Subject: Electric carrier for working vegetable beds

Hello,

We are a small workshop that builds machines to order, one grower at a time. Our customers plant, weed and pick on their knees, and their backs suffer. We want an electric carrier that straddles a bed and creeps along while up to four people work from it, lying face down or sitting: two over the bed and one over each neighbouring bed. Some growers will order the two middle places only. We expect to sell about 40 a year.

The beds are flat, 1.2 m wide and 1.6 m apart, centre to centre; the wheels run in the paths. Left and right paths can differ by 100 mm in height. Crops 0.3 m tall must pass under it in the middle 0.9 m of the bed. The middle places need at least 350 mm of height adjustment with people aboard.

It carries 320 kg: four people of 80 kg, or fewer with crates. There must be room for three 600 x 400 mm crates. Top speed is 2 km/h. Planting goes at about 150 m/h, and a charge should last 20 hours of that. The soil is soft, with slopes of 5 per cent. Growers will also hang light tools on it, front and rear, with clamps made for a bar 80 mm high and 40 mm deep; these need up to 500 N of pull on the level. It must turn round at the end of a bed without shunting.

It lives outdoors. The middle places need shade and rain cover that stays put in gusts of 15 m/s. It has to pass a tunnel door 2.4 m wide and 2.2 m high, if need be with the side places taken off, and fit a 3.1 m trailer. Empty, it may weigh 600 kg.

Everyone aboard must be able to stop it from their own place. Gaps at moving parts should follow ISO 13854.

Building one may cost us 15 000 euros. We can't pay for tooling that only hundreds of machines would repay.

Regards

**Design reasoning**

Heights count from the ground, and x from the middle of the machine.

**1. What the soil asks of the drive.** I size for 830 kg: 320 kg aboard and about 510 kg of machine. If soft soil resists with a tenth of the weight, rolling takes 0.81 kN. A 5 per cent slope adds 0.41 kN, or a tool 0.5 kN.

**2. Two driven rear wheels and two trailing front wheels.** One motor with a differential would need a steered front axle, with its linkage led over the bed. Two motors steer by their difference in speed, so the machine turns about the middle of its rear axle. Each 500 W motor gives 1.6 N m at 3000 rpm; through 140:1, with losses, that is 190 N m at the wheel. The pair pulls 2 x 190 / 0.255 = 1.49 kN, against 1.31 kN needed at worst. Speed is 3000 / 140 rpm on a 255 mm radius, or 2.06 km/h. The wheel shaft has its own taper roller bearings, and the reducer's hollow output floats 0.5 mm each way on it, so the reducer's gears and bearings carry torque but no wheel load.

**3. A front axle that rocks.** A rigid frame would lift a wheel where the paths differ. The front axle swings 4 degrees each way on a 35 mm pin, which gives 1600 x tan 4° = 112 mm between the wheels. With half the loaded weight on the pin, 4.1 kN, its middle sees 2.05 kN x 0.8 m = 1.6 kN m. Two arched 42.4 x 3.2 tubes, closed into a box by two 6 mm straps, have 16 000 mm³ and work at about 100 MPa.

**4. Rails that climb over the bed.** A low cross member would drag through the crop. Two 42.4 x 3.2 tubes run along the sides at 232 and 385 mm and rise into arches at 700 mm. Each is one piece with four bends, where a portal of straight tubes would need mitres and more welds.

**5. Lifting people from behind.** Posts at the platform's corners would stand in the riders' way. The platform therefore works like a fork lift: two long tubes turn up at the rear and slide on 40 mm columns.
- With all 320 kg and about 120 kg of platform and seats, 4.3 kN hangs 0.54 m ahead of the columns. The actuators pull 0.185 m behind them. Together that is 3.6 kN m, or 8.8 kN on bushes 0.41 m apart.
- At a friction of 0.15, the two rows of bushes add 2.6 kN. Each actuator then needs 3.5 kN of its 6 kN.
- They hang from a 40 x 40 x 2 cross tube, 159 mm from its ends: 3.5 kN x 159 mm / 3470 mm³ = 160 MPa, hence S355 there.
- The screws are self-locking. The lift runs at 5 mm/s, and only while its key is held.
- The end switches use 360 of the actuators' 400 mm, so that a foot has 120 mm under the lowered platform on level ground. The full stroke would leave it 80 mm.

**6. A waist for the casters.** A trailing wheel sweeps a 332 mm circle about its swivel at x = 800. Long tubes running straight on at x = 478 would stand 31 mm inside it. They draw in to x = 380 there and return to x = 440 at the front toolbar. About 25 mm remains with the axle fully rocked. The wire grid for plant trays is cut back in the same place.

**7. One seat for lying and sitting.** Separate seats and couches would add parts and take more room. The pelvis pad locks level, at 30 or at 60 degrees, and the chest rest swings over it through 92 degrees to become a backrest. Each seat slides sideways on a square bar, while its knee arms rest on a second bar and stop it from tipping back. A pin sets its height in 30 mm steps.

**8. Side places that unplug.** Welded outriggers would not pass the door, nor suit a grower who wants two places. The 50 x 50 x 3 bars sit in sockets, each held by one bolt and one screw. With the seat fully out, 800 N acts 0.73 m beyond the socket: 586 N m / 7800 mm³ = 75 MPa. A lone side rider tips the empty machine about its wheels with 0.63 kN m, against 3.6 kN m from its own weight, once the axle is on its stop.

**9. Tool bars that can be changed.** The 80 x 40 bars bolt on. The full pull of 1.49 kN on tines 0.35 m down gives 520 N m, or 260 N m per mount. Over screw rows 36 mm apart, that is 3.6 kN a screw. Screws through a hollow bar would crush it, so each mount clamps only its near wall, between two 10 mm plates. The front bar clears a swung caster by 180 mm, a leg's gap; 162 mm further back, it would leave 18 mm. The row camera looks down at 12 degrees, over the bar at every height; at 15 degrees it would look into the raised bar.

**10. Stopping it.** Seven buttons (one on each seat, two on the front arch, one at the rear) and the remote's stop open both channels of a safety relay. This drops the contactor, the drivers and the spring brakes without software.

**11. Cloth instead of shells.** A moulded rear body and roof would need tools that 40 machines a year can't repay. Both are sewn from coated polyester, the roof over two bent bows.

**Making**
- Tubes: sawn and drilled, or bent. Nearly all bends in 42.4 tube share a 110 mm radius.
- Plates and brackets: laser-cut and folded, so variants need no tools.
- Hubs, kingpins and spacers: turned, with bearing seats ground.
- Guide housings and axle pivot: bored after welding, which would pull them out of line.
- Rack and grid: resistance-welded wire.
- Pads: routed plywood and foam under cloth.
- Bought: motors, reducers, wheels, bearings, actuators, 1890 Wh battery, drivers, relay and remote.

**Cables.** Those of the motors and brakes drop from the rear body behind the uprights; the leads of the camera and the arch buttons follow the upper rails. Each job has its own plug size or coding. Stop leads are coiled where they cross to moving parts.

**Assembly**
1. Weld and coat the frame; fit the hubs, reducers, motors and rear wheels.
2. Build the casters on the axle and slide it on its pin.
3. Build up the platform with its inner carriages, hoist the frame over it, pass the columns through the bushes and pin the actuators.
4. Fit the outriggers, then the electrics.
5. Slide on the side carriages, then drop in the finished seats.
6. Fit the covers, hoop, roof and rack.

For service, the battery comes out once the flap over it, two knobs and its plug are undone, and the pivot pin draws out once its cross pin is driven back.

**Check**
- Beds and crops: met with the platform raised. The track is 1600 mm; 1.05 m is free between the foot plates, and loose rope ends hang at 370 mm. Over crops 0.3 m tall, only the upper 180 mm of the platform's travel can be used.
- Uneven paths: met, 112 mm. Height adjustment: met over low crops, 360 mm; over 0.3 m crops 180 mm remains, so the buyer must say whether the full 350 mm is needed there.
- Payload: met for the pieces worked out above, at 160 MPa or less against 355 MPa; the seats and the rest of the frame are to be tested under a proof load. Crates on the rack stand over the front wheels, rated 250 kg each, whose worst load has to be worked out.
- Crates: met, on a rack 1.4 m wide and 0.7 m deep.
- Speed: met, 2.06 km/h. Turning without shunting: met.
- Slope and tools: met by calculation, one at a time; the soil's resistance and grip are to be tested.
- 20 hours: to be tested. It allows 94 W on average, of which brakes, contactor and controls take about 38 W. Rolling at 150 m/h takes 0.81 kN x 0.042 m/s = 34 W more, which leaves 22 W for losses in the drives. These must be worked out, and a larger battery fitted if they are higher.
- Shade and rain cover: met, with a roof 1.5 m wide and 2.2 m long over the middle places.
- Gusts: to be tested. Uplift is about 141 Pa x 3.3 m² = 0.47 kN, on four bolted feet.
- Outdoors: not shown. Motors, drivers, control box and stop buttons are IP65, but the battery, its plug, the actuators and the remote have no stated rating, which must be specified.
- Door: met, 1.93 m wide without the outriggers and 1.96 m high. Trailer: met, 2.93 m long.
- Mass: met by my tally of pieces, about 510 kg against 600 kg. The specified 460 kg isn't shown, so it must be weighed.
- A stop at every place: met.
- ISO 13854: missed at several places. Legs pass the columns at 27 mm, the guides stop 160 mm above the foot plates, and the lowered platform leaves a foot its 120 mm on level ground, as it asks. But where the paths differ by 100 mm, one side of the platform hangs 100 x 0.5 / 1.6 = 31 mm lower, and leaves a foot only 89 mm. A prone rider's head pad comes within 95 mm of the rack, and by estimate 45 mm at the worst setting, against 300 mm. The first lets riders reach the soil and the second keeps the machine short, but the slow lift, its held key and the button on each seat don't keep a foot or a head from being caught. Pressure-sensitive edges under the platform as well as along the rack, the rear arch and its consoles must halt the lift at a touch and leave only the way back free. Their depth, which takes from the foot's gap, and a circuit that blocks one direction have to be worked out. Other gaps are too narrow as well: the legs' tops and the upper guides rise to 3 mm below the column brackets, the grid rises to 15 mm below the axle's pivot and the long tubes to 77 mm below the arches, or 50 mm where the axle rocks down, and a swung caster passes the long tubes at about 25 mm and the grid's front corners at about 30 mm. Each must open to the standard's 120 mm for an arm or 180 mm for a leg, or be guarded so that neither can get in.
- Seats moved by hand: a side seat pushed fully inward and swung toward the machine can meet the bow and the rack. This is still open: its inner stop must move outward, or its swivel be limited there.
- Cost: not costed; parts and hours must be priced against the 15 000 euros before release. Cloth covers, tool-free sheet and tube work and bought drives serve it.

The model below still lacks the changes listed under ISO 13854. Each keeps someone from being crushed, so all of them hold up its release.

design.py (build123d, millimetres) builds the pieces and their assembly, and ends with product, the parts list, where each made piece names the folder of its shop programs. Part 1 of 6:

FILE: design.py
"""Electric straddle carrier, 1600 track, with two inner seats and two side seats.

The rear axle lies at y = 0 and the front is toward -y. Left and right are as seen from the front.
"""

import math

from build123d import *


# ---- Wheels
TRACK, WHEELBASE = 1600, 1650
WHEEL_X = TRACK / 2
TYRE_WIDTH, REAR_R, FRONT_R = 150, 255, 180
REAR_RIM_R, FRONT_RIM_R = 101, 76  # 8 inch and 6 inch rims
LUGS, LUG_HEIGHT, VALVE, VALVE_AT = 14, 16, (12, 32), 42

# ---- Main frame
TUBE, TUBE_WALL, LIGHT_WALL, TUBE_BEND = 42.4, 3.2, 2, 110
STRADDLE = 1200
RAIL_X = (STRADDLE + TUBE) / 2
RAIL_OUTSIDE = RAIL_X + TUBE / 2
LOWER_Z, UPPER_Z, ARCH_Z, SLOPE = 232, 385, 700, 52
FRONT_ARCH_Y, REAR_ARCH_Y = -1700, -1530
SILL_Z = LOWER_Z - TUBE / 2
THIN, PLATE, THICK, HEAVY = 3, 6, 8, 10
SQUARE, SQUARE_WALL = 50, 3  # uprights and bars
UPRIGHT_X, UPRIGHT_Y, UPRIGHT_TOP = 662, -119, 1412
UPRIGHT_IN, UPRIGHT_OUT = UPRIGHT_X - SQUARE / 2, UPRIGHT_X + SQUARE / 2
UPRIGHT_FRONT, UPRIGHT_BACK = UPRIGHT_Y - SQUARE / 2, UPRIGHT_Y + SQUARE / 2
RAIL_END_Y, BULKHEAD_TOP = UPRIGHT_FRONT - PLATE, 440
CARRIER_TOP, CARRIER_END, CROSS = 1256, 405, 40
CROSS_Z = CARRIER_TOP - CROSS / 2
FRONT_CROSS_Y, MIDDLE_CROSS_Y, REAR_CROSS_Y = UPRIGHT_FRONT + CROSS / 2, 20, 380
TOP_TUBE_Z, HANDLE_Y, HANDLE_SLOPE = 1382, 75, 60
GRAB_X, GRAB_Z, GRAB_RISE = 778, (620, 1300), 110
GUARD_X, GUARD_Y, GUARD_Z, GUARD_TURN_Y, GUARD_KNEE_Z = 790, -498, 917, -310, 617
MUDGUARD_R, MUDGUARD_WIDTH, MUDGUARD_ARC, SKIN = 283, 170, (20, 80), 2
HOOP_FOOT_Z, HOOP_KNEE_Z, HOOP_TOP_X, HOOP_BOLT_Z = 1240, 1570, 490, (1285, 1330)
CONSOLE_X, CONSOLE_Z, CONSOLE, CONSOLE_PLATE = 295, 660, (220, 100), 4
STIFFENER_HALF, STIFFENER_TIP, STIFFENER_TOP = 430, 18, ARCH_Z + 3
CRATE_ARM_Y, CRATE_ARM_Z, CRATE_ARM_END = -1545, 600, 1010
PLUG_WELD, SIDE_PLATE_WELD_Z, GUARD_HOLES = 8, 520, ((12, 724), (59, 617), (-183, 456))
HOOP_COLLAR, HOOP_PLAY, GUARD_EYE, GUARD_EYE_Y = 58, 1.4, 6.6, (-175, -205)
STOP_SHELF, STOP_SHELF_AT = 76, (680, 300)  # on the right carrier side, for whoever walks behind
CAMERA_AT, CAMERA, CAMERA_TILT = (820, -1640), (46, 92), 12  # it looks over the raised front toolbar

# ---- Rear drives, along x from the middle of the machine
REDUCER_X, REDUCER = STRADDLE / 2, (100, 140, 150)
DRIVE_X = REDUCER_X + REDUCER[0]
MOTOR_X, MOTOR_Z, MOTOR_D, MOTOR_LENGTH, MOTOR_FLANGE, MOTOR_BOLTS = REDUCER_X + REDUCER[0] / 2, 125, 90, 130, 100, 80
RATIO, OUTPUT_D, OUTPUT_BORE, OUTPUT_LENGTH, OUTPUT_FLOAT = 140, 45, 30, 94, 0.5  # the hollow output floats along the shaft
KEY, KEY_DEPTH = (8, 7, 50), 4  # DIN 6885 A
TAPER_BORE, TAPER_D, TAPER_WIDTH, CONE_WIDTH, CUP_WIDTH = 35, 72, 18.25, 17, 15  # bearing 30207
CUP_FIT, CONE_FIT, BALL_FIT, SLIP_FIT = 0.04, 0.02, 0.02, 0.05  # interference of the ground bearing seats, and play of shaft and spigot in the reducer
SEAL_BORE, SEAL_WIDTH = 50, 8  # DIN 3760 AS 50 x 72 x 8
RECESS, O_RING, O_RING_SEAT = 10, (84, 2.5), (88, 3.2)  # the hub's spigot centres the reducer in this recess, with the ring in its mouth
SHAFT_NUT, SHAFT_PITCH = (52, 9), 1.5  # lock nut KMK 7, M35 x 1.5
HUB_X, HUB_LENGTH, HUB_D, HUB_SPIGOT, HUB_FLANGE, HUB_BOLTS = DRIVE_X - 8, 104, 86, 84, (136, 10), 112
INNER_CONE_X, OUTER_CUP_X, JOURNAL_X = DRIVE_X + 4, 767, DRIVE_X + 7
INNER_CUP_X, OUTER_CONE_X = INNER_CONE_X + TAPER_WIDTH, OUTER_CUP_X + TAPER_WIDTH
OUTPUT_X = HUB_X - OUTPUT_FLOAT - OUTPUT_LENGTH
SHAFT_X = OUTPUT_X - OUTPUT_FLOAT
KEY_X, BRAKE_LENGTH, BRAKE_LEAD_X = SHAFT_X + KEY[2] / 2 + 0.1, 32, 25
INPUT_D, INPUT_COLLAR, MOTOR_SHAFT = 30, (40, 60, 72), (14, 30)
WHEEL_FLANGE, WHEEL_PILOT, WHEEL_PILOT_LENGTH, WHEEL_BOLTS, DISC, CONE_SPACER_D, ACCESS_HOLE = (140, 12), 60, 8, 100, 4, 44, 17
WASHER, END_THREAD = (50, 6), 28  # the shafts' end washers, and the depth of their M12 threads

# ---- Front axle and casters
TRAIL, ROCK = 150, 4
SWIVEL_Y = -WHEELBASE - TRAIL
AXLE_HALF, INNER_ARCH_X, INNER_ARCH_BEND = 38, 740, 160
PIVOT_D, JOURNAL, PIVOT_RIM, PIVOT_PLAY, CROSS_PIN, CROSS_PIN_AT = 45, 35, 29, 0.1, (8, 45), 75
PIVOT_Z = ARCH_Z - (TUBE + PIVOT_D) / 2
BOSS_LENGTH, BUSH_WALL, BUSH_FLANGE, BUSH_LENGTH, BUSH_PLAY, END_PLAY = 136, 2, 2, 26, 0.2, 0.3  # pressed in, a bush loses 0.08 of its play
PIVOT_TAIL_Y = REAR_ARCH_Y + TUBE / 2
PIVOT_SHOULDER_Y = SWIVEL_Y + BOSS_LENGTH / 2 + BUSH_FLANGE + END_PLAY
PIVOT_TIP_Y = 2 * SWIVEL_Y - PIVOT_SHOULDER_Y
AXLE_STRAP_LENGTH = 1140
BOX_Z, DECK_Z, BOX_IN, BOX_OUT, BOX_LEAN, BOX_WALL = 400, 500, 712, 915, 10, 4
DECK_SLOT, GUSSET_EYE = (70, 18), (10, 548, 705)  # length and width; diameter, x and z
SWIVEL_D, SWIVEL_FLANGE, SWIVEL_BOLTS, SWIVEL_LENGTH = 104, (150, 8), 126, 86
SWIVEL_Z = BOX_Z - SWIVEL_FLANGE[1]
KING_BEARING, KING_RING, WHEEL_BEARING = (40, 90, 23), 60, (20, 47, 14)  # 6308 and 6204
FORK_TOP, FORK_WIDTH, FORK_WALL, FORK_FRONT, FORK_BACK = 378, 210, 5, -100, 128
FORK_SHOULDER = FORK_TOP - THICK
FORK_CHIN = (-15, 215)
KING_FLANGE, KING_PILOT, KING_BOLTS, KING_SPACER_D, WHEEL_HUB = (84, 12), 4, 62, 50, 100
AXLE_SPACER, SPACER_COLLAR = (20.5, 28), 40
SCRAPER_WIDTH, SCRAPER_SCREW = 120, (40, 108)

# ---- Lifting platform; its heights count from the middle of the long tubes
PLATFORM_Z, LIFT, OVERRUN = 565, (-344, 16), 3  # the actuators' end switches stop it short of their own hard stops, and 120 above the ground
LONG_X, NOSE_X, LEG_Y, LEG_HEIGHT = 478, 440, -165, 595
WAIST_X, WAIST_IN_Y, WAIST_OUT_Y = 380, (-1440, -1640), (-1875, -2000)  # the waist clears a swung caster with the axle rocked to its stop
CHORD, CHORD_FRONT = (30, 60), -1400
CHORD_X, CHORD_Z = LONG_X - (TUBE - CHORD[0]) / 2, -(TUBE + CHORD[1]) / 2
TOOLBAR, TOOLBAR_LENGTH, FRONT_BAR_Y, REAR_BAR_Y, END_PLATE = (40, 80), 1700, -2332, 415, (116, 76, 10)  # the front bar clears a swung caster by 180
NOSE_Y, TAIL_Y = FRONT_BAR_Y + TOOLBAR[0] / 2 + END_PLATE[2], REAR_BAR_Y - TOOLBAR[0] / 2 - END_PLATE[2]
BACKING, MOUNT_BOLTS, NOSE_GUSSET = (112, 66, 10), (82, 36), 100
# To ISO 13854, legs and guides pass columns, rails and plates at over 25, and the lower guides stop 160 above the foot plates
COLUMN_D, GUIDE_D, GUIDE_LENGTH, GUIDE_BUSH_LENGTH, GUIDE_Z = 40, 55, 32, 30, (150, 595)
GUIDE_STAND_OFF, GUIDE_LUG, GUIDE_LUG_AT = 20, 36, (6, 26)
COLUMN_HOLE, COLUMN_FLOAT = COLUMN_D + 0.3, 2.5  # the columns are set in line with the bushes before their screws are drawn
GUIDE_SEATS = (GUIDE_Z[0] + GUIDE_LENGTH, GUIDE_Z[1] - GUIDE_LENGTH)
KEEPER, KEEPER_OUT, KEEPER_Z = (8, 70), GUIDE_STAND_OFF + 5, (GUIDE_SEATS[0] + 7, GUIDE_SEATS[1] - 7)  # pins in the legs, over the flanges of the bushes
COLUMN_X, COLUMN_WASHER = LONG_X + (TUBE + GUIDE_D) / 2 + GUIDE_STAND_OFF, (13, 30, 6)
COLUMN_TOP = PLATFORM_Z + LIFT[1] + GUIDE_Z[1] + OVERRUN
ACTUATOR_SHUT, ROD_PIN_Z, ROD_D, EYE, EYE_SLOT, TAB_END, ACTUATOR_OFFSET = 570, 30, 25, 28, (7, 18), 16, 46
GEAR_CASE, ACTUATOR_MOTOR, ACTUATOR_TUBE, LEAD_GLAND = (24, 45), (42, 92), 38, (12, 12)
ACTUATOR_Z = PLATFORM_Z + LIFT[1] + ROD_PIN_Z + ACTUATOR_SHUT
# The grid has its full width only at the front; behind that it has a bay on each side, as deep as the waist, in which a caster swings
MESH_D, MESH_PITCH, MESH_COUNT, MESH_FRONT, MESH_BACK, MESH_LIP = 5, 45, 17, -2085, -1552, 50
MESH_HALF, MESH_BAY_X, MESH_BAY_Y, MESH_TAB = 12 * MESH_PITCH, WAIST_X + 15, -2053, (110, 25)
MESH_EDGE_Y, MESH_WIRE_Y = (MESH_FRONT + 13, MESH_BAY_Y - 5), [MESH_BACK - 10 - k * 52 for k in range(10)]
MESH_TAB_Y, SHORT_WIRES = sum(MESH_WIRE_Y[4:6]) / 2, (9, 11, 12)  # in pitches from the middle; a long tube takes the tenth place
MESH_Z, SET_DOWN = (TUBE + MESH_D) / 2, 0.04  # crossed wires sink in at their welds

# ---- Seat bars and outriggers
SEAT_BAR_Y, REST_BAR_Y, SEAT_SLIDE, REST_RISE = -700, -340, (0, 90), 4  # the front stop keeps the head rests clear of rack and arch at every height
SLIDE_LENGTH, SLIDE_WALL, SHOE, SLIDE_PLAY, SLIDE_BOLTS = 160, 4, 16, 1, 110
SHOE_WIDTH = TUBE + 2 * SLIDE_PLAY
SHOE_Z = (TUBE / 2 + SHOE / 2, CHORD_Z - CHORD[1] / 2 - SLIDE_PLAY - SHOE / 2)
SEAT_BAR_HALF, REST_BAR_HALF = LONG_X - SHOE_WIDTH / 2 - SLIDE_WALL, LONG_X - TUBE / 2 - SLIDE_WALL
SLIDE_KNOB, SPIGOT, SPIGOT_LENGTH, INNER_STOP_X, STOP_PIN, STOP_BLOCK = (-50, -55), 45, 60, 80, (10, 60), (18, 20)
OUTRIGGER_Y, OUTRIGGER_Z, OUTRIGGER_X, OUTRIGGER_STOPS, OUTRIGGER_BOLT_X = (-1290, -420), 410, (660, 1850), (935, 1740), 720
SLEEVE, SLEEVE_WALL, SLEEVE_LENGTH = 60, 4, 300
SLEEVE_PLAY = (SLEEVE - SQUARE) / 2 - SLEEVE_WALL
SOCKET_X, SOCKET_SCREW_X, SOCKET_SCREW = (RAIL_OUTSIDE + PLATE, 850), 690, 20

# ---- Seats; the origin is on the post, level with the middle of the bar
BAR_Y = -(SLEEVE + TUBE) / 2
SLEEVE_TOP = SLEEVE / 2 - SLEEVE_PLAY
CUP_Z, NOTCH_DEPTH, SWIVEL, SWIVEL_KNOB_Z = (-60, 70), 10, 30, -15
POST_D, POST_WALL, POST_Z, POST_PIN, POST_STEP = 35, 4, (-55, 185), (8, 40), 30
END_PIN, DETENT_PLAY = (STOP_PIN[0], SQUARE), 0.1
PIN_Z = CUP_Z[1] - NOTCH_DEPTH + POST_PIN[0] / 2
KNEE_ARM, KNEE_ARM_X, KNEE_ARM_Y, KNEE_FRONT, ANKLE_Y = (30, 20), 120, (-75, 900), 38, 825
KNEE_Z, KNEE_SCREW_Y, ANKLE_SCREW_Y = SLEEVE_TOP + KNEE_ARM[1], (70, 220), 858
CHEEK_X, CHEEK, LEAF, SIDE_GAP = 187, 10, 4, 2
EAR_X, CHEST_PLATE_X = CHEEK_X - SIDE_GAP, CHEEK_X + CHEEK + SIDE_GAP  # their faces toward the cheek
THRUST_WASHER, CLAMP_WASHER = (14.2, 24, 1), (8.4, 24, SIDE_GAP)  # nylon, in that gap; a leaf floats 1 each way on its bush
PAD_HINGE, FRAME_HINGE = (0, 302), (110, 245)  # as a backrest, the chest frame stays above the upper rails at every lift height
TILT, RAISE = 60, 92
PAD_SLOT, PAD_LOCK, FRAME_SLOT = (65, 215), (50, 290), (75, 190)  # radius, and the angle at which the knob stands
SLOT_WIDTH, LOCK_HOLE, LOCK_OPEN = 9, 9, 8 * 360
PAD_SEAT, PELVIS_Y, EAR_SCREW_X, EAR_SCREW_Y, EAR_SLOT = 21, 45, 160, (-62, 80), (9, 5)
PIVOT_BUSH, BUSH_HEIGHT = (14, 24, SIDE_GAP + LEAF + 1), 10.5  # shoulder, flange, and the shoulder's length
CHEST_D, CHEST_WALL, CHEST_BEND, CHEST_ROOT, CHEST_RISE = 20, 3, 45, (70, 345), 3
CHEST_X, NECK_X, CHEST_TURN_Y, CHEST_END = CHEST_PLATE_X + LEAF + CHEST_D / 2, 90, (-255, -420), -760
HEAD_Y, HEAD_SCREW_Y, BACK_Y, BACK_SCREW_Y, WING_SCREW_X = -700, -688, -420, -490, (145, 180)
HEAD_SPACER = (20, 50)  # side and length of the square tubes under the head pad
SEAT_STOP_AT, SEAT_STOP_PLATE = (CONSOLE_PLATE - POST_D / 2, 279), 76  # each rider's stop button, under the front of the pelvis pad
BOARD, CLOTH, PILOT = 15, 1, 3.4
# Pads: width, length, height, corner radius, edge radius
SIDE_KNEE_PAD, INNER_KNEE_PAD = (470, 560, 50, 30, 20), (470, 300, 50, 30, 20)
ANKLE_PAD, PELVIS_PAD = (320, 110, 80, 40, 35), (364, 280, 60, 32, 28)
HEAD_PAD, BACK_PAD = (210, 96, 52, 22, 16), (210, 200, 40, 22, 16)
CHEST_PAD_HEIGHT, CHEST_PAD_EDGE = 56, 18
CHEST_PAD_HALF = ((0, -460, 150), (105, -445, 35), (112, -388, 25), (222, -325, 35), (175, -235, 35), (0, -340, 40))
# Each seat: its place along the bar, the way it faces, how far it is swivelled, and how far its post is lowered
SEAT_NAMES = ("right inner", "left inner", "right side", "left side")
SEAT_X, SEAT_FACING, SEAT_SWIVEL, SEAT_DROP = (265, -265, 1305, -1305), (0, 0, 180, 0), (14, 8, -15, 8), (0, 0, 0, POST_STEP)
ANKLE_SEATS = (0, 1, 3)  # the seats that carry an ankle pad
KNOB_STUD, LONG_STUD, THICK_WASHER, PLUG_FIT = 16, 20, 4, 0.08
WELD_NUT, NUT_SPIGOT = (16, 8), (11, 2)  # M8

# ---- Crate rack
WIRE, WIRE_BEND, RACK_HALF, RACK_Y, RACK_Z, RIM_Z, RACK_RAMP = 6, 12, 712, (-2140, -1425), 793, 855, 65
RACK_PITCH, RACK_COUNT, RUNG_Y, RUNG_PITCH, RUNG_COUNT = 150, 9, -1510, 125, 5
BRACKET_X, INNER_BRACKET_X, BRACKET_WIDTH, BRACKET_Y = 447, 143, 133, (-1950, -1440)
BRACKET_STOP_Z = PIVOT_Z + (ARCH_Z + TUBE / 2 - PIVOT_Z) / math.cos(math.radians(ROCK)) + (BRACKET_X + THIN) * math.tan(math.radians(ROCK))
RACK_TAB_Y = (RUNG_Y - RUNG_PITCH / 2, RUNG_Y - 2.5 * RUNG_PITCH)
RACK_TAB_X, ROPE_X, ROPE_END_Z = BRACKET_X + 75, (-495, -200, 495), 370

# ---- Canopy. A line is a list of straights and of (angle, radius) arcs
BOW_D, BOW_X, BOW_Y, BOW_SPRING_Z = 26.9, 760, -1640, 880
BOW_FOOT_Z = ARCH_Z + TUBE / 2 + THICK
BOW_FRONT, BOW_RIDGE, BOW_BACK, BOW_FLANK, BOW_TAIL, BOW_STAY = (-90, 1065), 175, (-26, 1800), 55, (-105, 190), 205
BOW_SOCKET_D, BOW_SOCKET_WALL, BOW_BOLT_Z, BOW_BOLT_BACK = 33.7, 2.6, 830, 25
BATTEN_D, BATTEN_THREAD, BATTEN_ANGLES, RIDGE_BATTEN_AT, RIDGE_SCREW_X, RIDGE_SCREW_DIP = 16, 16, (37, 66, 16, 30), 150, 300, 20
BOW_SLEEVE_D, HEM, BAND_IN, SEAM, VALANCE, ROOF_FROM, ROOF_TO, ROOF_LAP = 31, 10, 675, 15, 75, 34, 42, 40
BAND_OUT = BOW_X + 1
BLIND_R, BLIND_DROP, STRAP, STRAP_X, STRAP_TAIL = 34, 22, 25, 410, 270
LEG_STRAP_X, LEG_STRAP_ARC = 729, 5
DOOR_X, DOOR_Y, DOOR_R, DOOR_SAG, DOOR_STRAP_Z, DOOR_LEAD = 756, -206, 60, 20, (985, 1120), 3  # rolled up, a door sags on its hanger
DOOR_TURN = math.degrees(math.atan2(UPRIGHT_Y - DOOR_Y, GRAB_X - DOOR_X))
HANGER_Y = DOOR_Y + DOOR_LEAD * math.sin(math.radians(DOOR_TURN))
VALANCE_X, HANGER_TOP, ZIP, ZIP_FROM, ZIP_TO, DOOR_TO, ROOF_SEAM_AT = BOW_X + 0.4 * BOW_SLEEVE_D, 1912, 10, 5, 5, 12, 62

# ---- Rear body
BODY_LINE = (500, (-90, 90), 55, (-28, 130), 165, (-53, 100), 220)
BODY_START_Y, BODY_FRONT_Y, BODY_CHIN_Z, BODY_BROW_Z = -90, -255, 735, 1195
PANEL_HALF, PANEL_BOTTOM, PANEL_STUDS = 460, 850, (-450, -225, 0, 225, 450)
BAND_Z, BAND_WIDTH, WING_BAND_Z, WING_BAND_WIDTH = 1145, 80, 1075, 50
SIDE_STUD_Y, TOP_STUD_X, COVER_TOP = (0, 330), (-560, 560), 1400
BODY_ZIP_Z, WING_SNAP_Z, UNDER_SNAP_X, UNDER_SNAP_AT, SNAP_POST = (940, BODY_BROW_Z), (850, 990, 1130), 660, (60, 200), 4

# ---- Electrics in the rear body
TRAY_HALF, TRAY_Z, TRAY_WALL, TRAY_BOLT_X, RIVET_NUT, RIVET_HEAD = 445, 1000, 2, 415, (9, 14), (13, 1.5)
TRAY_Y = (MIDDLE_CROSS_Y + CROSS / 2 + RIVET_HEAD[1], REAR_CROSS_Y - CROSS / 2 - RIVET_HEAD[1])
SHELF_Z, TRAY_TOP, TRAY_END_X, TRAY_END_HOLE = TRAY_Z + TRAY_WALL, CARRIER_TOP - 5, 440, 150
TRAY_WINDOWS, TRAY_WINDOW_Z = ((-420, -190), (-150, 175), (215, 420)), (1020, 1195)  # before the battery, the control box and the drivers
BATTERY, BATTERY_AT, BATTERY_EARS, BATTERY_EAR = (250, 215, 170), (-305, 200), 270, 5
PLUG, PLUG_SOCKET = (38, 18, 45), (80, 70, 15)  # the socket's place on the battery's front, and its depth
CASE, CASE_AT, CASE_WALL, CASE_LID, CASE_EARS = (320, 215, 85), (10, 225), 3, 25, (338, 130)
GLANDS, GLAND_PITCH, GLAND_Z, PLUG_LENGTH, PLUG_THREAD = 10, 30, 45, 46.5, 8.5
BRAKE_ENTRIES, STOP_ENTRIES, CAMERA_ENTRY, GLAND_ENTRIES = (6, 1), (4, 2, 3), 5, (0, 7, 8, 9)  # of the box, from the left
# Keyed circular connectors: thread, pitch and body. Each job has its own size or coding, so that no plug fits another job's socket
BRAKE_PLUG, STOP_PLUG, SIGNAL_PLUG = (8, 1, 14), (12, 1, 20), (12, 1, 20)  # M8 to IEC 61076-2-104; M12 B and M12 A to IEC 61076-2-101
SUPPLY_PLUG, DRIVER_PLUG, SENSOR_PLUG, LIFT_PLUG = (23, 1, 28), (17, 1, 22), (16, 0.75, 19), (22.2, 1.6, 26)  # M23, M17, M16 and 7/8 inch
MOTOR_PORTS, LIFT_PORTS = (SUPPLY_PLUG, DRIVER_PLUG, SENSOR_PLUG), (SUPPLY_PLUG, LIFT_PLUG, LIFT_PLUG)
SOCKET_BOSS, SOCKET_DEPTH, SOCKET_FLANGE, SOCKET_TAIL = 7, 9, 4, 15
CHASSIS, CHASSIS_SCREWS, CHASSIS_Z = (304, 199, 2), (284, 179), 15
DRIVER, DRIVER_X, DRIVER_Y, DRIVER_EARS, DRIVER_PORTS = (56, 170, 120), (250, 325, 400), 235, 200, (30, 62, 94)
CONTROLLER, CONTROLLER_CORNER, CONTROLLER_HOLES, CONTROLLER_AT, STANDOFF, LAMINATE = (140, 80), 3, (132, 72), (60, -35), 10, 1.6
# Units on the chassis plate: place, size, and the distance of their two screws
FUSE_UNIT, CONTACTOR_UNIT = ((-125, 25), (24, 50, 25), 64), ((-65, 62), (56, 50, 55), 70)
CONVERTER_UNIT, RECEIVER_UNIT, BUSBAR_UNIT = ((30, 60), (64, 58, 25), 78), ((105, 55), (40, 50, 20), 64), ((-60, 5), (60, 24, 22), 74)
SIGNAL_UNIT, RELAY_UNIT, UNIT_EAR, MAGNET = ((30, 18), (50, 20, 22), 62), ((-76, -52), (100, 70, 23), 112), 3, (20, 5)
# The master switch: its flange, the distance of its screws, its body, and its studs' distance and tips under the lid's face
ISOLATOR_AT, ISOLATOR_FLANGE, ISOLATOR_SCREWS, ISOLATOR_BODY, ISOLATOR_STUDS = (-60, -35), (64, 36, 5), 48, (28, 30), (16, 46)
# The controller's plugs: place on the board, and number of poles
PLUGS = {"supply": (-50, 28, 2), "contactor": (-32, 28, 2), "radio": (45, 28, 4), "left brake": (-52, -28, 2), "safety": (-31, -28, 4),
         "camera": (21, -28, 4), "right brake": (42, -28, 2), "drivers": (18, 28, 4)}
STOP_BOX, STOP_HOLES, STOP_AT, GADGET_AT, CAMERA_EARS, CONSOLE_EAR, STOP_PORTS = (68, 53), (54, 40), -55, 55, 60, 5, 28
CHAIN_ENDS = 3  # the last three stop buttons each end a chain
CLINCH = {4: (5.4, 7.9, 2), 6: (8.7, 11, 4)}  # self-clinching nuts: shank, body, height
LEAD_D, MOTOR_CABLE_D, TIE, RAIL_TIE_Y, SLOPE_TIE_Z, UPRIGHT_TIE_Z = 5, 10, (4.8, 1.3), (-290, -620, -948, -1150), 548, 710
COIL_R, COIL_PITCH = 16, 9  # the stop leads are coiled where they cross to the platform and to the seats
ACTUATOR_TIE_Z, CHORD_TIE_Y, BAR_TIE_X, SOCKET_TIE_X, REAR_LEAD_AT = 915, 80, 275, 840, (UPRIGHT_IN - 6, 190)


# ======================================================================== Shapes that many pieces share

ON_BASE = (Align.CENTER, Align.CENTER, Align.MIN)
X, Y, Z = Vector(1, 0, 0), Vector(0, 1, 0), Vector(0, 0, 1)


def tan(angle):
    return math.tan(math.radians(angle))


def polar(radius, angle, centre=(0, 0)):
    return (centre[0] + radius * math.cos(math.radians(angle)), centre[1] + radius * math.sin(math.radians(angle)))


def toward(point, way, across=None):
    """The place whose z points that way."""
    return Plane(point, x_dir=across, z_dir=way).location


def outline(*corners):
    """A face through corners (u, v) or (u, v, radius)."""
    with BuildSketch() as face:
        Polygon(*[corner[:2] for corner in corners], align=None)
        for u, v, radius in (corner for corner in corners if len(corner) > 2):
            fillet(face.vertices().sort_by_distance((u, v, 0))[0], radius)
    return face.sketch


def trace(start, heading, steps, offset=0):
    """A line of straights and (angle, radius) arcs, moved to its left by offset."""
    way = X.rotate(Axis.Z, heading)
    here, edges = Vector(start) + Z.cross(way) * offset, []
    for step in steps:
        if isinstance(step, tuple):
            angle, radius = step
            centre = here + Z.cross(way) * (math.copysign(radius, angle) - offset)
            middle, end = (centre + (here - centre).rotate(Axis.Z, angle * share) for share in (0.5, 1))
            edges.append(Edge.make_three_point_arc(here, middle, end))
            here, way = end, way.rotate(Axis.Z, angle)
        else:
            edges.append(Edge.make_line(here, here + way * step))
            here += way * step
    return Wire(edges)


def end_of(start, heading, steps):
    """Where such a line ends, and its heading there."""
    return trace(start, heading, steps) @ 1, heading + sum(step[0] for step in steps if isinstance(step, tuple))


def strip(start, heading, steps, near, far):
    """The section of a sheet that lies between two offsets of such a line."""
    a, b = trace(start, heading, steps, near), trace(start, heading, steps, far)
    face = Face(Wire([*a.edges(), Edge.make_line(a @ 1, b @ 1), *b.edges(), Edge.make_line(b @ 0, a @ 0)]))
    return face if face.normal_at().Z > 0 else -face


def spiral(radius, half_turns, way=-1):
    """The line of a rolled-up cloth."""
    return [step for k in range(half_turns) for step in ((180 * way, radius - 2 * k), 2)]


def route(corners, radius):
    with BuildLine() as line:
        FilletPolyline(*corners, radius=radius)
    return line.wire()


def both_sides(*corners):
    """The corners on the right, followed by their mirror images."""
    return [*corners, *[(-corner[0], *corner[1:]) for corner in corners[::-1] if corner[0]]]


def bent(path, d, wall=0):
    """A tube or wire along a path."""
    with BuildPart() as piece:
        with BuildSketch(Plane(path @ 0, z_dir=path % 0)):
            Circle(d / 2)
            if wall:
                Circle(d / 2 - wall, mode=Mode.SUBTRACT)
        sweep(path=path)
    return piece.part


def round_tube(d, wall, length):
    with BuildPart() as tube:
        with BuildSketch():
            Circle(d / 2)
            Circle(d / 2 - wall, mode=Mode.SUBTRACT)
        extrude(amount=length)
    return tube.part


def box_tube(width, height, wall, length):
    """A hollow section to EN 10219, along z from 0."""
    with BuildPart() as tube:
        with BuildSketch():
            RectangleRounded(width, height, 2 * wall)
            RectangleRounded(width - 2 * wall, height - 2 * wall, wall, mode=Mode.SUBTRACT)
        extrude(amount=length)
    return tube.part


def plate(face, thickness, *holes):
    """A flat piece about z = 0, with round holes (diameter, places)."""
    with BuildPart() as piece:
        with BuildSketch():
            add(face)
            for d, places in holes:
                with Locations(*places):
                    Circle(d / 2, mode=Mode.SUBTRACT)
        extrude(amount=thickness / 2, both=True)
    return piece.part


def rounded(width, height, radius):
    with BuildSketch() as face:
        RectangleRounded(width, height, radius)
    return face.sketch


def turned(*corners):
    """A round piece from its half section, with corners (radius, z) or (radius, z, chamfer)."""
    with BuildPart() as piece:
        with BuildSketch(Plane.XZ) as section:
            Polygon(*[corner[:2] for corner in corners], align=None)
            for r, z, size in (corner for corner in corners if len(corner) > 2):
                chamfer(section.vertices().sort_by_distance((r, z, 0))[0], size)
        revolve(axis=Axis.Z)
    return piece.part


def ring(bore, outside, length, edge=0.5):
    return turned((bore / 2, 0, edge), (outside / 2, 0, edge), (outside / 2, length, edge), (bore / 2, length, edge))


def bolt_circle(diameter, count=4, first=45):
    return [polar(diameter / 2, first + 360 * k / count) for k in range(count)]


def grid(width, height):
    return [(u * width / 2, v * height / 2) for u in (1, -1) for v in (1, -1)]


def with_sockets(body, plugs, places):
    """A unit with a threaded socket for each of the plugs."""
    with BuildPart() as unit:
        add(body)
        for plug, place in zip(plugs, places):
            with Locations(place):
                Cylinder(plug[0] / 2 + 2.5, SOCKET_BOSS, align=ON_BASE)
            with Locations(place * Pos(0, 0, SOCKET_BOSS)):
                Hole(plug[0] / 2, SOCKET_DEPTH)
    return unit.part


def mirrored(piece):
    with BuildPart() as other:
        add(piece.mirror(Plane.YZ))
    return other.part


# ======================================================================== Main frame


def slope_y(arch_y, z):
    """Where a rail's sloping part passes the height z."""
    return arch_y + (ARCH_Z - z) / tan(SLOPE)


def rail_path(z, arch_y):
    return route(both_sides((RAIL_X, RAIL_END_Y, z), (RAIL_X, slope_y(arch_y, z), z), (RAIL_X, arch_y, ARCH_Z)), TUBE_BEND)


def make_lower_rail():
    return bent(rail_path(LOWER_Z, FRONT_ARCH_Y), TUBE, TUBE_WALL)


def make_upper_rail():
    return bent(rail_path(UPPER_Z, REAR_ARCH_Y), TUBE, TUBE_WALL)


def make_upright():
    with BuildPart() as upright:
        add(box_tube(SQUARE, SQUARE, SQUARE_WALL, UPRIGHT_TOP - SILL_Z))
        with Locations(*[toward((0, 0, z - SILL_Z), Y) for z in HOOP_BOLT_Z]):
            Hole(10.5 / 2)
    return upright.part


def make_upright_collar():
    return plate(rounded(70, 70, 15), PLATE, (TUBE + HOOP_PLAY, [(0, 0)]))


def make_foot_plate():
    inside = COLUMN_X - COLUMN_D / 2
    face = outline((inside, -235, 10), (UPRIGHT_X, -235, 10), (DRIVE_X, RAIL_END_Y), (DRIVE_X, -85), (RAIL_X, -85, 10), (inside, -135, 10))
    return plate(face, THICK, (12 + 2 * COLUMN_FLOAT, [(COLUMN_X, LEG_Y)]), (8, [(UPRIGHT_X, UPRIGHT_Y)]))  # the column's screw and the upright's drain


def make_bulkhead():
    inside = STRADDLE / 2 - 2
    return plate(outline((inside, SILL_Z), (DRIVE_X, SILL_Z), (DRIVE_X, BULKHEAD_TOP), (inside, BULKHEAD_TOP, 20)), PLATE)


def make_drive_plate():
    top = BULKHEAD_TOP - REAR_R
    face = outline((RAIL_END_Y, -60, 8), (-60, -85, 40), (90, -85, 50), (90, top, 20), (RAIL_END_Y, top))
    return plate(face, HEAVY, (HUB_SPIGOT + 0.4, [(0, 0)]), (11, bolt_circle(HUB_BOLTS)))


def make_motor_guard():
    face = outline((-90, 747, 8), (23, 747, 15), (165, 470, 15), (165, 400, 15), (RAIL_END_Y, 400, 10), (RAIL_END_Y, 335, 10), (-280, 335, 10), (-280, 385, 20), (-90, 570, 20))
    return plate(face, SKIN, (8, GUARD_HOLES))


def make_mudguard():
    first, arc = MUDGUARD_ARC
    with BuildPart() as mudguard:
        extrude(strip(polar(MUDGUARD_R, 180 - first), 90 - first, [8, (-arc, MUDGUARD_R), 30], 0, SKIN), MUDGUARD_WIDTH / 2, both=True)
    return mudguard.part


def make_carrier_side():
    with BuildPart() as tube:
        add(box_tube(SQUARE, SQUARE, LIGHT_WALL, CARRIER_END - UPRIGHT_BACK))
        with Locations(*[toward((SQUARE / 2, 0, y - UPRIGHT_BACK), X) for y in SIDE_STUD_Y]):
            Hole(PILOT / 2, 2 * LIGHT_WALL)
    return tube.part


def cross_tube(*holes):
    """A cross tube of the rear carrier, with holes (diameter, way, places along it, depth)."""
    with BuildPart() as tube:
        add(box_tube(CROSS, CROSS, LIGHT_WALL, 2 * UPRIGHT_IN))
        for d, way, places, depth in holes:
            with Locations(*[toward(way * CROSS / 2 + Z * (UPRIGHT_IN + x), way) for x in places]):
                Hole(d / 2, depth)
    return tube.part


def make_front_cross_tube():
    return cross_tube((PILOT, -X, PANEL_STUDS, 2 * LIGHT_WALL))


def make_tray_cross_tube():
    return cross_tube((RIVET_NUT[0], X, (-TRAY_BOLT_X, TRAY_BOLT_X), 2 * LIGHT_WALL), (PILOT, Y, TOP_STUD_X, 2 * LIGHT_WALL))


def make_top_tube():
    return round_tube(TUBE, LIGHT_WALL, 2 * UPRIGHT_IN)


def handle_path():
    drop = TOP_TUBE_Z - CARRIER_TOP + 25
    return route([(UPRIGHT_BACK, TOP_TUBE_Z), (HANDLE_Y, TOP_TUBE_Z), (HANDLE_Y + drop / tan(HANDLE_SLOPE), TOP_TUBE_Z - drop)], TUBE_BEND)


def make_handle():
    with BuildPart() as handle:
        add(bent(handle_path(), TUBE, LIGHT_WALL))
        split(bisect_by=Plane((0, CARRIER_TOP, 0), z_dir=Y))
    return handle.part


def grab_rail_path():
    (low, high), run = GRAB_Z, GRAB_X - UPRIGHT_OUT
    over = 0.25  # of each leg, cut off by the mitre
    return route([(-run * over, low - GRAB_RISE * over), (run, low + GRAB_RISE), (run, high - GRAB_RISE), (-run * over, high + GRAB_RISE * over)], TUBE_BEND)


def make_grab_rail():
    with BuildPart() as rail:
        add(bent(grab_rail_path(), TUBE, LIGHT_WALL))
        split(bisect_by=Plane.YZ)
    return rail.part


def side_guard_path(side):
    corners = [(UPRIGHT_X, UPRIGHT_FRONT, GUARD_Z), (UPRIGHT_X, GUARD_TURN_Y, GUARD_Z), (GUARD_X, GUARD_Y, GUARD_KNEE_Z), (GUARD_X, GUARD_Y, SILL_Z)]
    return route([(side * x, y, z) for x, y, z in corners], TUBE_BEND)


def side_guard(side):
    path = side_guard_path(side)
    slope = path.edges().filter_by(GeomType.LINE).sort_by(Axis.Z)[1]
    with BuildPart() as guard:
        add(bent(path, TUBE, LIGHT_WALL))
        with Locations(*[toward((side * UPRIGHT_X, y, GUARD_Z), X) for y in GUARD_EYE_Y], toward(slope @ 0.5, (slope % 0.5).cross(Y))):
            Hole(GUARD_EYE / 2, TUBE)
    return guard.part


def make_right_side_guard():
    return side_guard(1)


def make_left_side_guard():
    return side_guard(-1)


def make_step_plate():
    face = outline((STRADDLE / 2, -45, 8), (GUARD_X + 32, -32, 20), (GUARD_X + 32, 32, 20), (STRADDLE / 2, 45, 8))
    return plate(face, PLATE, (8, [(GUARD_X, 0)]))  # drain


def make_front_side_plate():
    face = outline((-1190, SILL_Z, 15), (-1347, SILL_Z, 60), (-1592, 520, 10), (-1565, 535, 10), (-1358, 535, 50), (-1240, 450, 20))
    return plate(face, PLATE, (PLUG_WELD, [(-1237, LOWER_Z), *[(slope_y(y, SIDE_PLATE_WELD_Z), SIDE_PLATE_WELD_Z) for y in (REAR_ARCH_Y, FRONT_ARCH_Y)]]))


def make_short_side_plate():
    return plate(outline((-809, 405, 10), (-911, 405, 10), (-855, 215, 10), (-787, 215, 10)), THIN, (42, [(-849, 335)]), (PLUG_WELD, [(-835, LOWER_Z), (-835, UPPER_Z)]))


def make_slanted_side_plate():
    with BuildPart() as side_plate:
        with BuildSketch():
            add(outline((-1047, 405, 10), (-1143, 405, 10), (-1053, 215, 10), (-985, 215, 10)))
            with Locations((-1067, 335)):
                SlotOverall(56, 38, mode=Mode.SUBTRACT)
            with Locations((-1021, LOWER_Z), (-1066, UPPER_Z)):
                Circle(PLUG_WELD / 2, mode=Mode.SUBTRACT)
        extrude(amount=THIN / 2, both=True)
    return side_plate.part


def make_socket_plate():
    return plate(outline((-42, SILL_Z, 10), (42, SILL_Z, 10), (42, OUTRIGGER_Z + 48, 10), (-42, OUTRIGGER_Z + 48, 10)), PLATE)


def make_outrigger_socket():
    with BuildPart() as socket:
        add(box_tube(SLEEVE, SLEEVE, SLEEVE_WALL, SOCKET_X[1] - SOCKET_X[0]))
        with Locations(toward((0, -SLEEVE_PLAY, OUTRIGGER_BOLT_X - SOCKET_X[0]), X)):
            Hole(12.5 / 2)
        with Locations(toward((0, SLEEVE / 2, SOCKET_SCREW_X - SOCKET_X[0]), Y)):
            Hole(NUT_SPIGOT[0] / 2, 2 * SLEEVE_WALL)
    return socket.part


def make_socket_gusset():
    reach = SOCKET_X[1] - SOCKET_X[0] - 20
    return plate(outline((0, 0), (reach, 0), (reach, -12), (12, -155), (0, -155)), PLATE)


def make_crate_arm_plate():
    low, high = CRATE_ARM_Z - 40, CRATE_ARM_Z + 32
    corners = [(slope_y(REAR_ARCH_Y, low) + 15, low), (slope_y(REAR_ARCH_Y, high) + 15, high), (slope_y(FRONT_ARCH_Y, high) - 15, high), (slope_y(FRONT_ARCH_Y, low) - 15, low)]
    return plate(outline(*[(*corner, 8) for corner in corners]), PLATE)


def make_crate_arm():
    return box_tube(SQUARE, SQUARE, SQUARE_WALL, CRATE_ARM_END - SOCKET_X[0])


def stop_screws():
    return grid(*STOP_HOLES)[::3]


def camera_screws():
    return bolt_circle(CAMERA_EARS, 2)


def make_console():
    return plate(rounded(*CONSOLE, 12), CONSOLE_PLATE, (4, [(STOP_AT + u, v) for u, v in stop_screws()]))


def make_stop_shelf():
    return plate(rounded(STOP_SHELF, STOP_SHELF, 10), PLATE, (4, stop_screws()))


def make_camera_shelf():
    """It is welded under the tip of the right bow arm; the origin lies under the camera."""
    return plate(Pos(-10, 0) * rounded(84, 64, 8), CONSOLE_PLATE, (4, camera_screws()))


def column_bracket(opening):
    with BuildPart() as bracket:
        with BuildSketch():
            add(outline((COLUMN_X - 32, LEG_Y - 32, 20), (COLUMN_X + 35, LEG_Y - 32, 20), (UPRIGHT_X + 10, UPRIGHT_FRONT - 16, 5), (UPRIGHT_X + 10, UPRIGHT_FRONT), (UPRIGHT_IN, UPRIGHT_FRONT, 4),
                        (UPRIGHT_IN, UPRIGHT_BACK - 8), (UPRIGHT_IN - 25, UPRIGHT_BACK - 8, 10), (COLUMN_X - 32, LEG_Y + 32, 20)))
            with Locations((COLUMN_X, LEG_Y)):
                add(opening, mode=Mode.SUBTRACT)
        extrude(amount=THICK / 2, both=True)
    return bracket.part


def make_right_column_bracket():
    return column_bracket(Circle(COLUMN_HOLE / 2))


def make_left_column_bracket():
    """Its slot lets the column follow the platform's width."""
    return mirrored(column_bracket(SlotCenterToCenter(2 * COLUMN_FLOAT, COLUMN_HOLE)))


def make_actuator_lug():
    top = CARRIER_TOP - CROSS - ACTUATOR_Z
    return plate(outline((-18, top), (-18, -TAB_END, 8), (18, -TAB_END, 8), (18, top)), PLATE, (10.2, [(0, 0)]))


def make_arch_stiffener():
    """It carries the pivot pin's load out along an arch."""
    top = STIFFENER_TOP - PIVOT_Z
    return plate(outline(*both_sides((40, -PIVOT_RIM, 40), (STIFFENER_HALF, top - STIFFENER_TIP, 5), (STIFFENER_HALF, top, 5))), PLATE, (PIVOT_D + 0.4, [(0, 0)]))


def make_pivot_sleeve():
    """It is welded under both arches."""
    with BuildPart() as sleeve:
        add(ring(JOURNAL, PIVOT_D, PIVOT_TAIL_Y - PIVOT_SHOULDER_Y))
        with Locations(toward((0, 0, CROSS_PIN_AT), X)):
            Hole(CROSS_PIN[0] / 2)
    return sleeve.part


def make_pivot_pin():
    """It has neither step nor weld, and draws out once its cross pin is driven back."""
    length, radius = PIVOT_TAIL_Y - PIVOT_TIP_Y, (JOURNAL - PIVOT_PLAY) / 2
    with BuildPart() as pin:
        add(turned((0, 0), (radius, 0, 1), (radius, length, 1), (0, length)))
        with Locations((0, 0, length)):
            Hole(12 / 2, END_THREAD)
        with Locations(toward((0, 0, CROSS_PIN_AT), X)):
            Hole(CROSS_PIN[0] / 2)
    return pin.part


def make_right_rack_bracket():
    """Its web saddles both arches and stops the front axle; the rack lies on its pierced flange."""
    (front, back), web_top = BRACKET_Y, RACK_Z - 2 * THIN
    with BuildPart() as bracket:
        section = strip((0, web_top - 1), 90, [1, (-90, 2 * THIN), BRACKET_WIDTH - 2 * THIN], -THIN, 0)
        extrude(Plane.XZ.offset(-back) * section, back - front)
        with BuildSketch(Plane.YZ):
            add(outline((back, web_top), (back, web_top - 15), (REAR_ARCH_Y + 35, ARCH_Z + 5), (FRONT_ARCH_Y - 29, ARCH_Z + 5), (FRONT_ARCH_Y - 33, BRACKET_STOP_Z, 3),
                        (SWIVEL_Y - 70, BRACKET_STOP_Z), (front, web_top - 15), (front, web_top)))
            with Locations((REAR_ARCH_Y, ARCH_Z), (FRONT_ARCH_Y, ARCH_Z)):
                Circle(TUBE / 2 + 0.1, mode=Mode.SUBTRACT)
        extrude(amount=THIN)
        with BuildSketch(Plane.XY.offset(RACK_Z)):
            with Locations(*[(RACK_TAB_X - BRACKET_X - 5, RUNG_Y - k * RUNG_PITCH) for k in range(RUNG_COUNT - 1)]):
                RectangleRounded(80, 85, 8)
            with Locations(*[(RACK_TAB_X - BRACKET_X, y) for y in RACK_TAB_Y]):
                Circle(6.6 / 2)
        extrude(amount=-THIN, mode=Mode.SUBTRACT)
    return bracket.part


def make_left_rack_bracket():
    return mirrored(make_right_rack_bracket())


def make_bow_arm():
    inside, tip = BRACKET_X + 12, BOW_X + 30
    with BuildPart() as arm:
        with BuildSketch():
            add(outline((inside, REAR_ARCH_Y + 15, 8), (inside + 65, REAR_ARCH_Y + 15, 20), (tip, BOW_Y + 30, 15), (tip, BOW_Y - 35, 15), (inside + 65, FRONT_ARCH_Y - 15, 20), (inside, FRONT_ARCH_Y - 15, 8)))
            add(outline((inside + 25, BOW_Y + 85, 10), (BOW_X - 120, BOW_Y + 5, 10), (inside + 25, BOW_Y - 38, 10)), mode=Mode.SUBTRACT)
            with Locations((LEG_STRAP_X, BOW_Y - BOW_SLEEVE_D / 2 - 5)):
                RectangleRounded(STRAP + 2, 8, 0.9, mode=Mode.SUBTRACT)
            with Locations((BOW_X, BOW_Y)):
                Circle(8 / 2, mode=Mode.SUBTRACT)  # drain
        extrude(amount=THICK / 2, both=True)
    return arm.part


def make_bow_socket():
    with BuildPart() as socket:
        add(round_tube(BOW_SOCKET_D, BOW_SOCKET_WALL, BOW_SPRING_Z - 2 * HEM - BOW_FOOT_Z))
        with Locations(toward((0, 0, BOW_BOLT_Z - BOW_FOOT_Z), X)):
            Hole(6.6 / 2)
    return socket.part


def make_bow_lug():
    inside, reach = BOW_X + BOW_D / 2, BOW_X + BOW_D / 2 - UPRIGHT_IN - 8
    with BuildPart() as lug:
        extrude(strip((inside - reach, CARRIER_TOP), 0, [reach - THICK, (90, THICK + PLATE), 60], 0, PLATE), 25, both=True)
        with Locations(toward((inside, bow_bolt_place().Y, 0), X)):
            Hole(6.6 / 2, 2 * PLATE)
    return lug.part


# ======================================================================== Rear drives


def make_hub_housing():
    flange_d, flange = HUB_FLANGE
    seat, inner, outer, bore = DRIVE_X + HEAVY - HUB_X, INNER_CUP_X - HUB_X, OUTER_CUP_X - HUB_X, (TAPER_D - CUP_FIT) / 2
    spigot = (HUB_SPIGOT - SLIP_FIT) / 2
    with BuildPart() as housing:
        add(turned((bore, 0, 1), (spigot, 0, 1), (spigot, seat), (flange_d / 2, seat, 0.5), (flange_d / 2, seat + flange, 0.5), (HUB_D / 2, seat + flange), (HUB_D / 2, HUB_LENGTH, 1),
                   (bore, HUB_LENGTH, 1), (bore, outer), (TAPER_D / 2 - 4, outer), (TAPER_D / 2 - 4, inner), (bore, inner)))
        with Locations(*bolt_circle(HUB_BOLTS)):
            Hole(11 / 2)
    return housing.part

def make_wheel_shaft():
    """From the end in the reducer to the wheel's pilot; the hub's screws go in through the plain holes of its flange."""
    step, thread_end, shoulder, back = (x - SHAFT_X for x in (HUB_X, JOURNAL_X, OUTER_CONE_X, WHEEL_X))
    (flange_d, flange), stub, journal = WHEEL_FLANGE, (OUTPUT_BORE - SLIP_FIT) / 2, (TAPER_BORE + CONE_FIT) / 2
    with BuildPart() as shaft:
        add(turned((0, 0), (stub, 0, 1), (stub, step), (TAPER_BORE / 2, step, 1), (TAPER_BORE / 2, thread_end - 1), (journal, thread_end), (journal, shoulder),
                   (SEAL_BORE / 2, shoulder, 1), (SEAL_BORE / 2, back), (flange_d / 2, back, 0.5), (flange_d / 2, back + flange, 0.5), (WHEEL_PILOT / 2, back + flange),
                   (WHEEL_PILOT / 2, back + flange + WHEEL_PILOT_LENGTH, 1), (0, back + flange + WHEEL_PILOT_LENGTH)))
        Hole(12 / 2, END_THREAD)
        with Locations(*bolt_circle(WHEEL_BOLTS, first=0)):
            Hole(12 / 2)
        with Locations(*bolt_circle(HUB_BOLTS)):
            Hole(ACCESS_HOLE / 2)
        with BuildSketch(Plane.YZ.offset(OUTPUT_BORE / 2 - KEY_DEPTH)):
            SlotOverall(2 * (KEY_X + KEY[2] / 2 - SHAFT_X), KEY[0], rotation=90)
        extrude(amount=KEY_DEPTH, mode=Mode.SUBTRACT)
    return shaft.part


def make_cone_spacer():
    """Its length sets the play of the taper bearings, and is ground to suit them."""
    return ring(TAPER_BORE + 0.5, CONE_SPACER_D, OUTER_CONE_X - INNER_CONE_X - 2 * CONE_WIDTH)


def make_shaft_nut():
    """It clamps both cones and their spacer against the shaft's shoulder."""
    outside, width = SHAFT_NUT
    with BuildPart() as nut:
        add(ring(TAPER_BORE, outside, width))
        with PolarLocations(outside / 2, 4):
            Box(4, 5, width, align=ON_BASE, mode=Mode.SUBTRACT)
    return nut.part


def make_end_washer():
    return plate(Circle(WASHER[0] / 2), WASHER[1], (13, [(0, 0)]))


def make_shaft_key():
    width, height, length = KEY
    with BuildPart() as key:
        with BuildSketch(Plane.YZ):
            SlotOverall(length, width, rotation=90)
        extrude(amount=height)
    return key.part


def make_taper_bearing_cup():
    return turned((29.4, 0), (TAPER_D / 2, 0, 1), (TAPER_D / 2, CUP_WIDTH), (33, CUP_WIDTH))


def make_taper_bearing_cone():
    front = TAPER_WIDTH - CONE_WIDTH
    return turned((TAPER_BORE / 2, front), (29.65, front), (32.95, CUP_WIDTH), (27, TAPER_WIDTH - 1), (26, TAPER_WIDTH), (TAPER_BORE / 2, TAPER_WIDTH, 1))


def make_hub_seal():
    bore, rim = SEAL_BORE / 2, TAPER_D / 2
    return turned((bore, 0), (rim, 0), (rim, SEAL_WIDTH, 0.5), (rim - 2, SEAL_WIDTH), (rim - 2, 2), (bore + 3, 2), (bore + 3, 7), (bore, 6))


def make_hub_ring():
    bore, cord = O_RING
    with BuildPart() as o_ring:
        Torus((bore + cord) / 2, cord / 2)
    return o_ring.part


def make_reducer_case():
    """The output lies along x through the origin, and the motor stands on top."""
    width, length, height = REDUCER
    with BuildPart() as case:
        with BuildSketch(Plane.YZ):
            RectangleRounded(length, height, 35)
        extrude(amount=width / 2, both=True)
        Cylinder(45, MOTOR_Z, align=ON_BASE)
        with BuildSketch(Plane.XY.offset(MOTOR_Z)):
            RectangleRounded(MOTOR_FLANGE, MOTOR_FLANGE, 6)
        extrude(amount=-14)
        with Locations(toward((0, 0, 0), X)):
            Hole(OUTPUT_D / 2 + 0.1)
        with Locations(toward((width / 2, 0, 0), X)):
            CounterBoreHole(HUB_SPIGOT / 2, O_RING_SEAT[0] / 2, O_RING_SEAT[1], RECESS)
        Cylinder(INPUT_D / 2 + 0.1, MOTOR_Z, align=ON_BASE, mode=Mode.SUBTRACT)
        with Locations((0, 0, sum(INPUT_COLLAR[1:]) / 2)):
            Cylinder(INPUT_COLLAR[0] / 2 + 0.1, INPUT_COLLAR[2] - INPUT_COLLAR[1] + 0.2, mode=Mode.SUBTRACT)
        with Locations(*[toward((width / 2, u, v), X) for u, v in bolt_circle(HUB_BOLTS)]):
            Hole(10 / 2, 20)
        with Locations(*[(u, v, MOTOR_Z) for u, v in grid(MOTOR_BOLTS, MOTOR_BOLTS)]):
            Hole(6 / 2, 14)
    return case.part


def make_reducer_output():
    with BuildPart() as output:
        add(round_tube(OUTPUT_D, (OUTPUT_D - OUTPUT_BORE) / 2, OUTPUT_LENGTH))
        Box(OUTPUT_BORE / 2 + 3.3, KEY[0], OUTPUT_LENGTH, align=(Align.MIN, Align.CENTER, Align.MIN), mode=Mode.SUBTRACT)
    return output.part


def make_reducer_input():
    low, top, radius, (collar, under, over), (bore, depth) = OUTPUT_D / 2 + 0.2, MOTOR_Z - 3, INPUT_D / 2, INPUT_COLLAR, MOTOR_SHAFT
    with BuildPart() as pinion:
        add(turned((0, low), (radius, low, 4), (radius, under), (collar / 2, under), (collar / 2, over), (radius, over), (radius, top), (0, top)))
        with BuildSketch(Plane.XY.offset(top)):
            Circle(bore / 2)
            Rectangle(bore / 2 + 2.3, 5, align=(Align.MIN, Align.CENTER))
        extrude(amount=-depth, mode=Mode.SUBTRACT)
    return pinion.part


def make_motor_stator():
    with BuildPart() as stator:
        with BuildSketch():
            RectangleRounded(MOTOR_FLANGE, MOTOR_FLANGE, 6)
            with Locations(*grid(MOTOR_BOLTS, MOTOR_BOLTS)):
                Circle(6.6 / 2, mode=Mode.SUBTRACT)
        extrude(amount=8)
        Cylinder(MOTOR_D / 2, MOTOR_LENGTH, align=ON_BASE)
        with Locations((-MOTOR_D / 2 - 6, 0, 70)):
            Box(26, 44, 44)  # terminal box
            Cylinder(8, 34, align=ON_BASE)
        with Locations((0, 0, 20)):
            Cylinder(25.5, 90, align=ON_BASE, mode=Mode.SUBTRACT)
        Hole(7.1)
    return stator.part


def make_motor_rotor():
    tail, shaft, length = MOTOR_LENGTH + 48, MOTOR_SHAFT[0] / 2, MOTOR_SHAFT[1]
    with BuildPart() as rotor:
        add(turned((0, -length), (shaft, -length, 1), (shaft, 22), (25, 22), (25, 108), (shaft, 108), (shaft, MOTOR_LENGTH - 2), (5, MOTOR_LENGTH - 2), (5, tail, 0.5), (0, tail)))
        with Locations((shaft, 0, -length / 2)):
            Box(4, 5, 20)  # key
    return rotor.part


def make_motor_brake():
    return turned((31, 0), (38, 0), (38, BRAKE_LENGTH, 1), (9.5, BRAKE_LENGTH), (9.5, 5.7), (31, 5.7))


def make_brake_disc():
    return turned((5, 0.1), (29, 0.1), (29, 5.6), (9, 5.6), (9, 14), (5, 14))


def make_motor_encoder():
    return turned((18, 0), (22, 0), (22, 20, 1), (0, 20), (0, 17), (18, 17))


def make_encoder_disc():
    return turned((5, 4), (8, 4), (8, 10), (17, 10), (17, 12), (5, 12))


def make_motor_cap():
    """Its lever lifts the brake by hand, so that the machine can be towed; it is drawn as part of the cap"""
    rim, top = MOTOR_D / 2, 62
    with BuildPart() as cap:
        add(turned((rim - 2, 0), (rim, 0), (rim, top, 3), (0, top), (0, top - 2), (rim - 2, top - 2, 2)))
        with Locations((0, 0, top), (BRAKE_LEAD_X, 0, top)):
            Cylinder(LEAD_GLAND[0] / 2, LEAD_GLAND[1], align=ON_BASE)
        with Locations((0, 32, top)):
            add(turned((0, 0), (9, 0), (9, 8, 2), (4, 8), (4, 34), (8, 34, 2), (8, 52, 3), (0, 52)))
    return cap.part
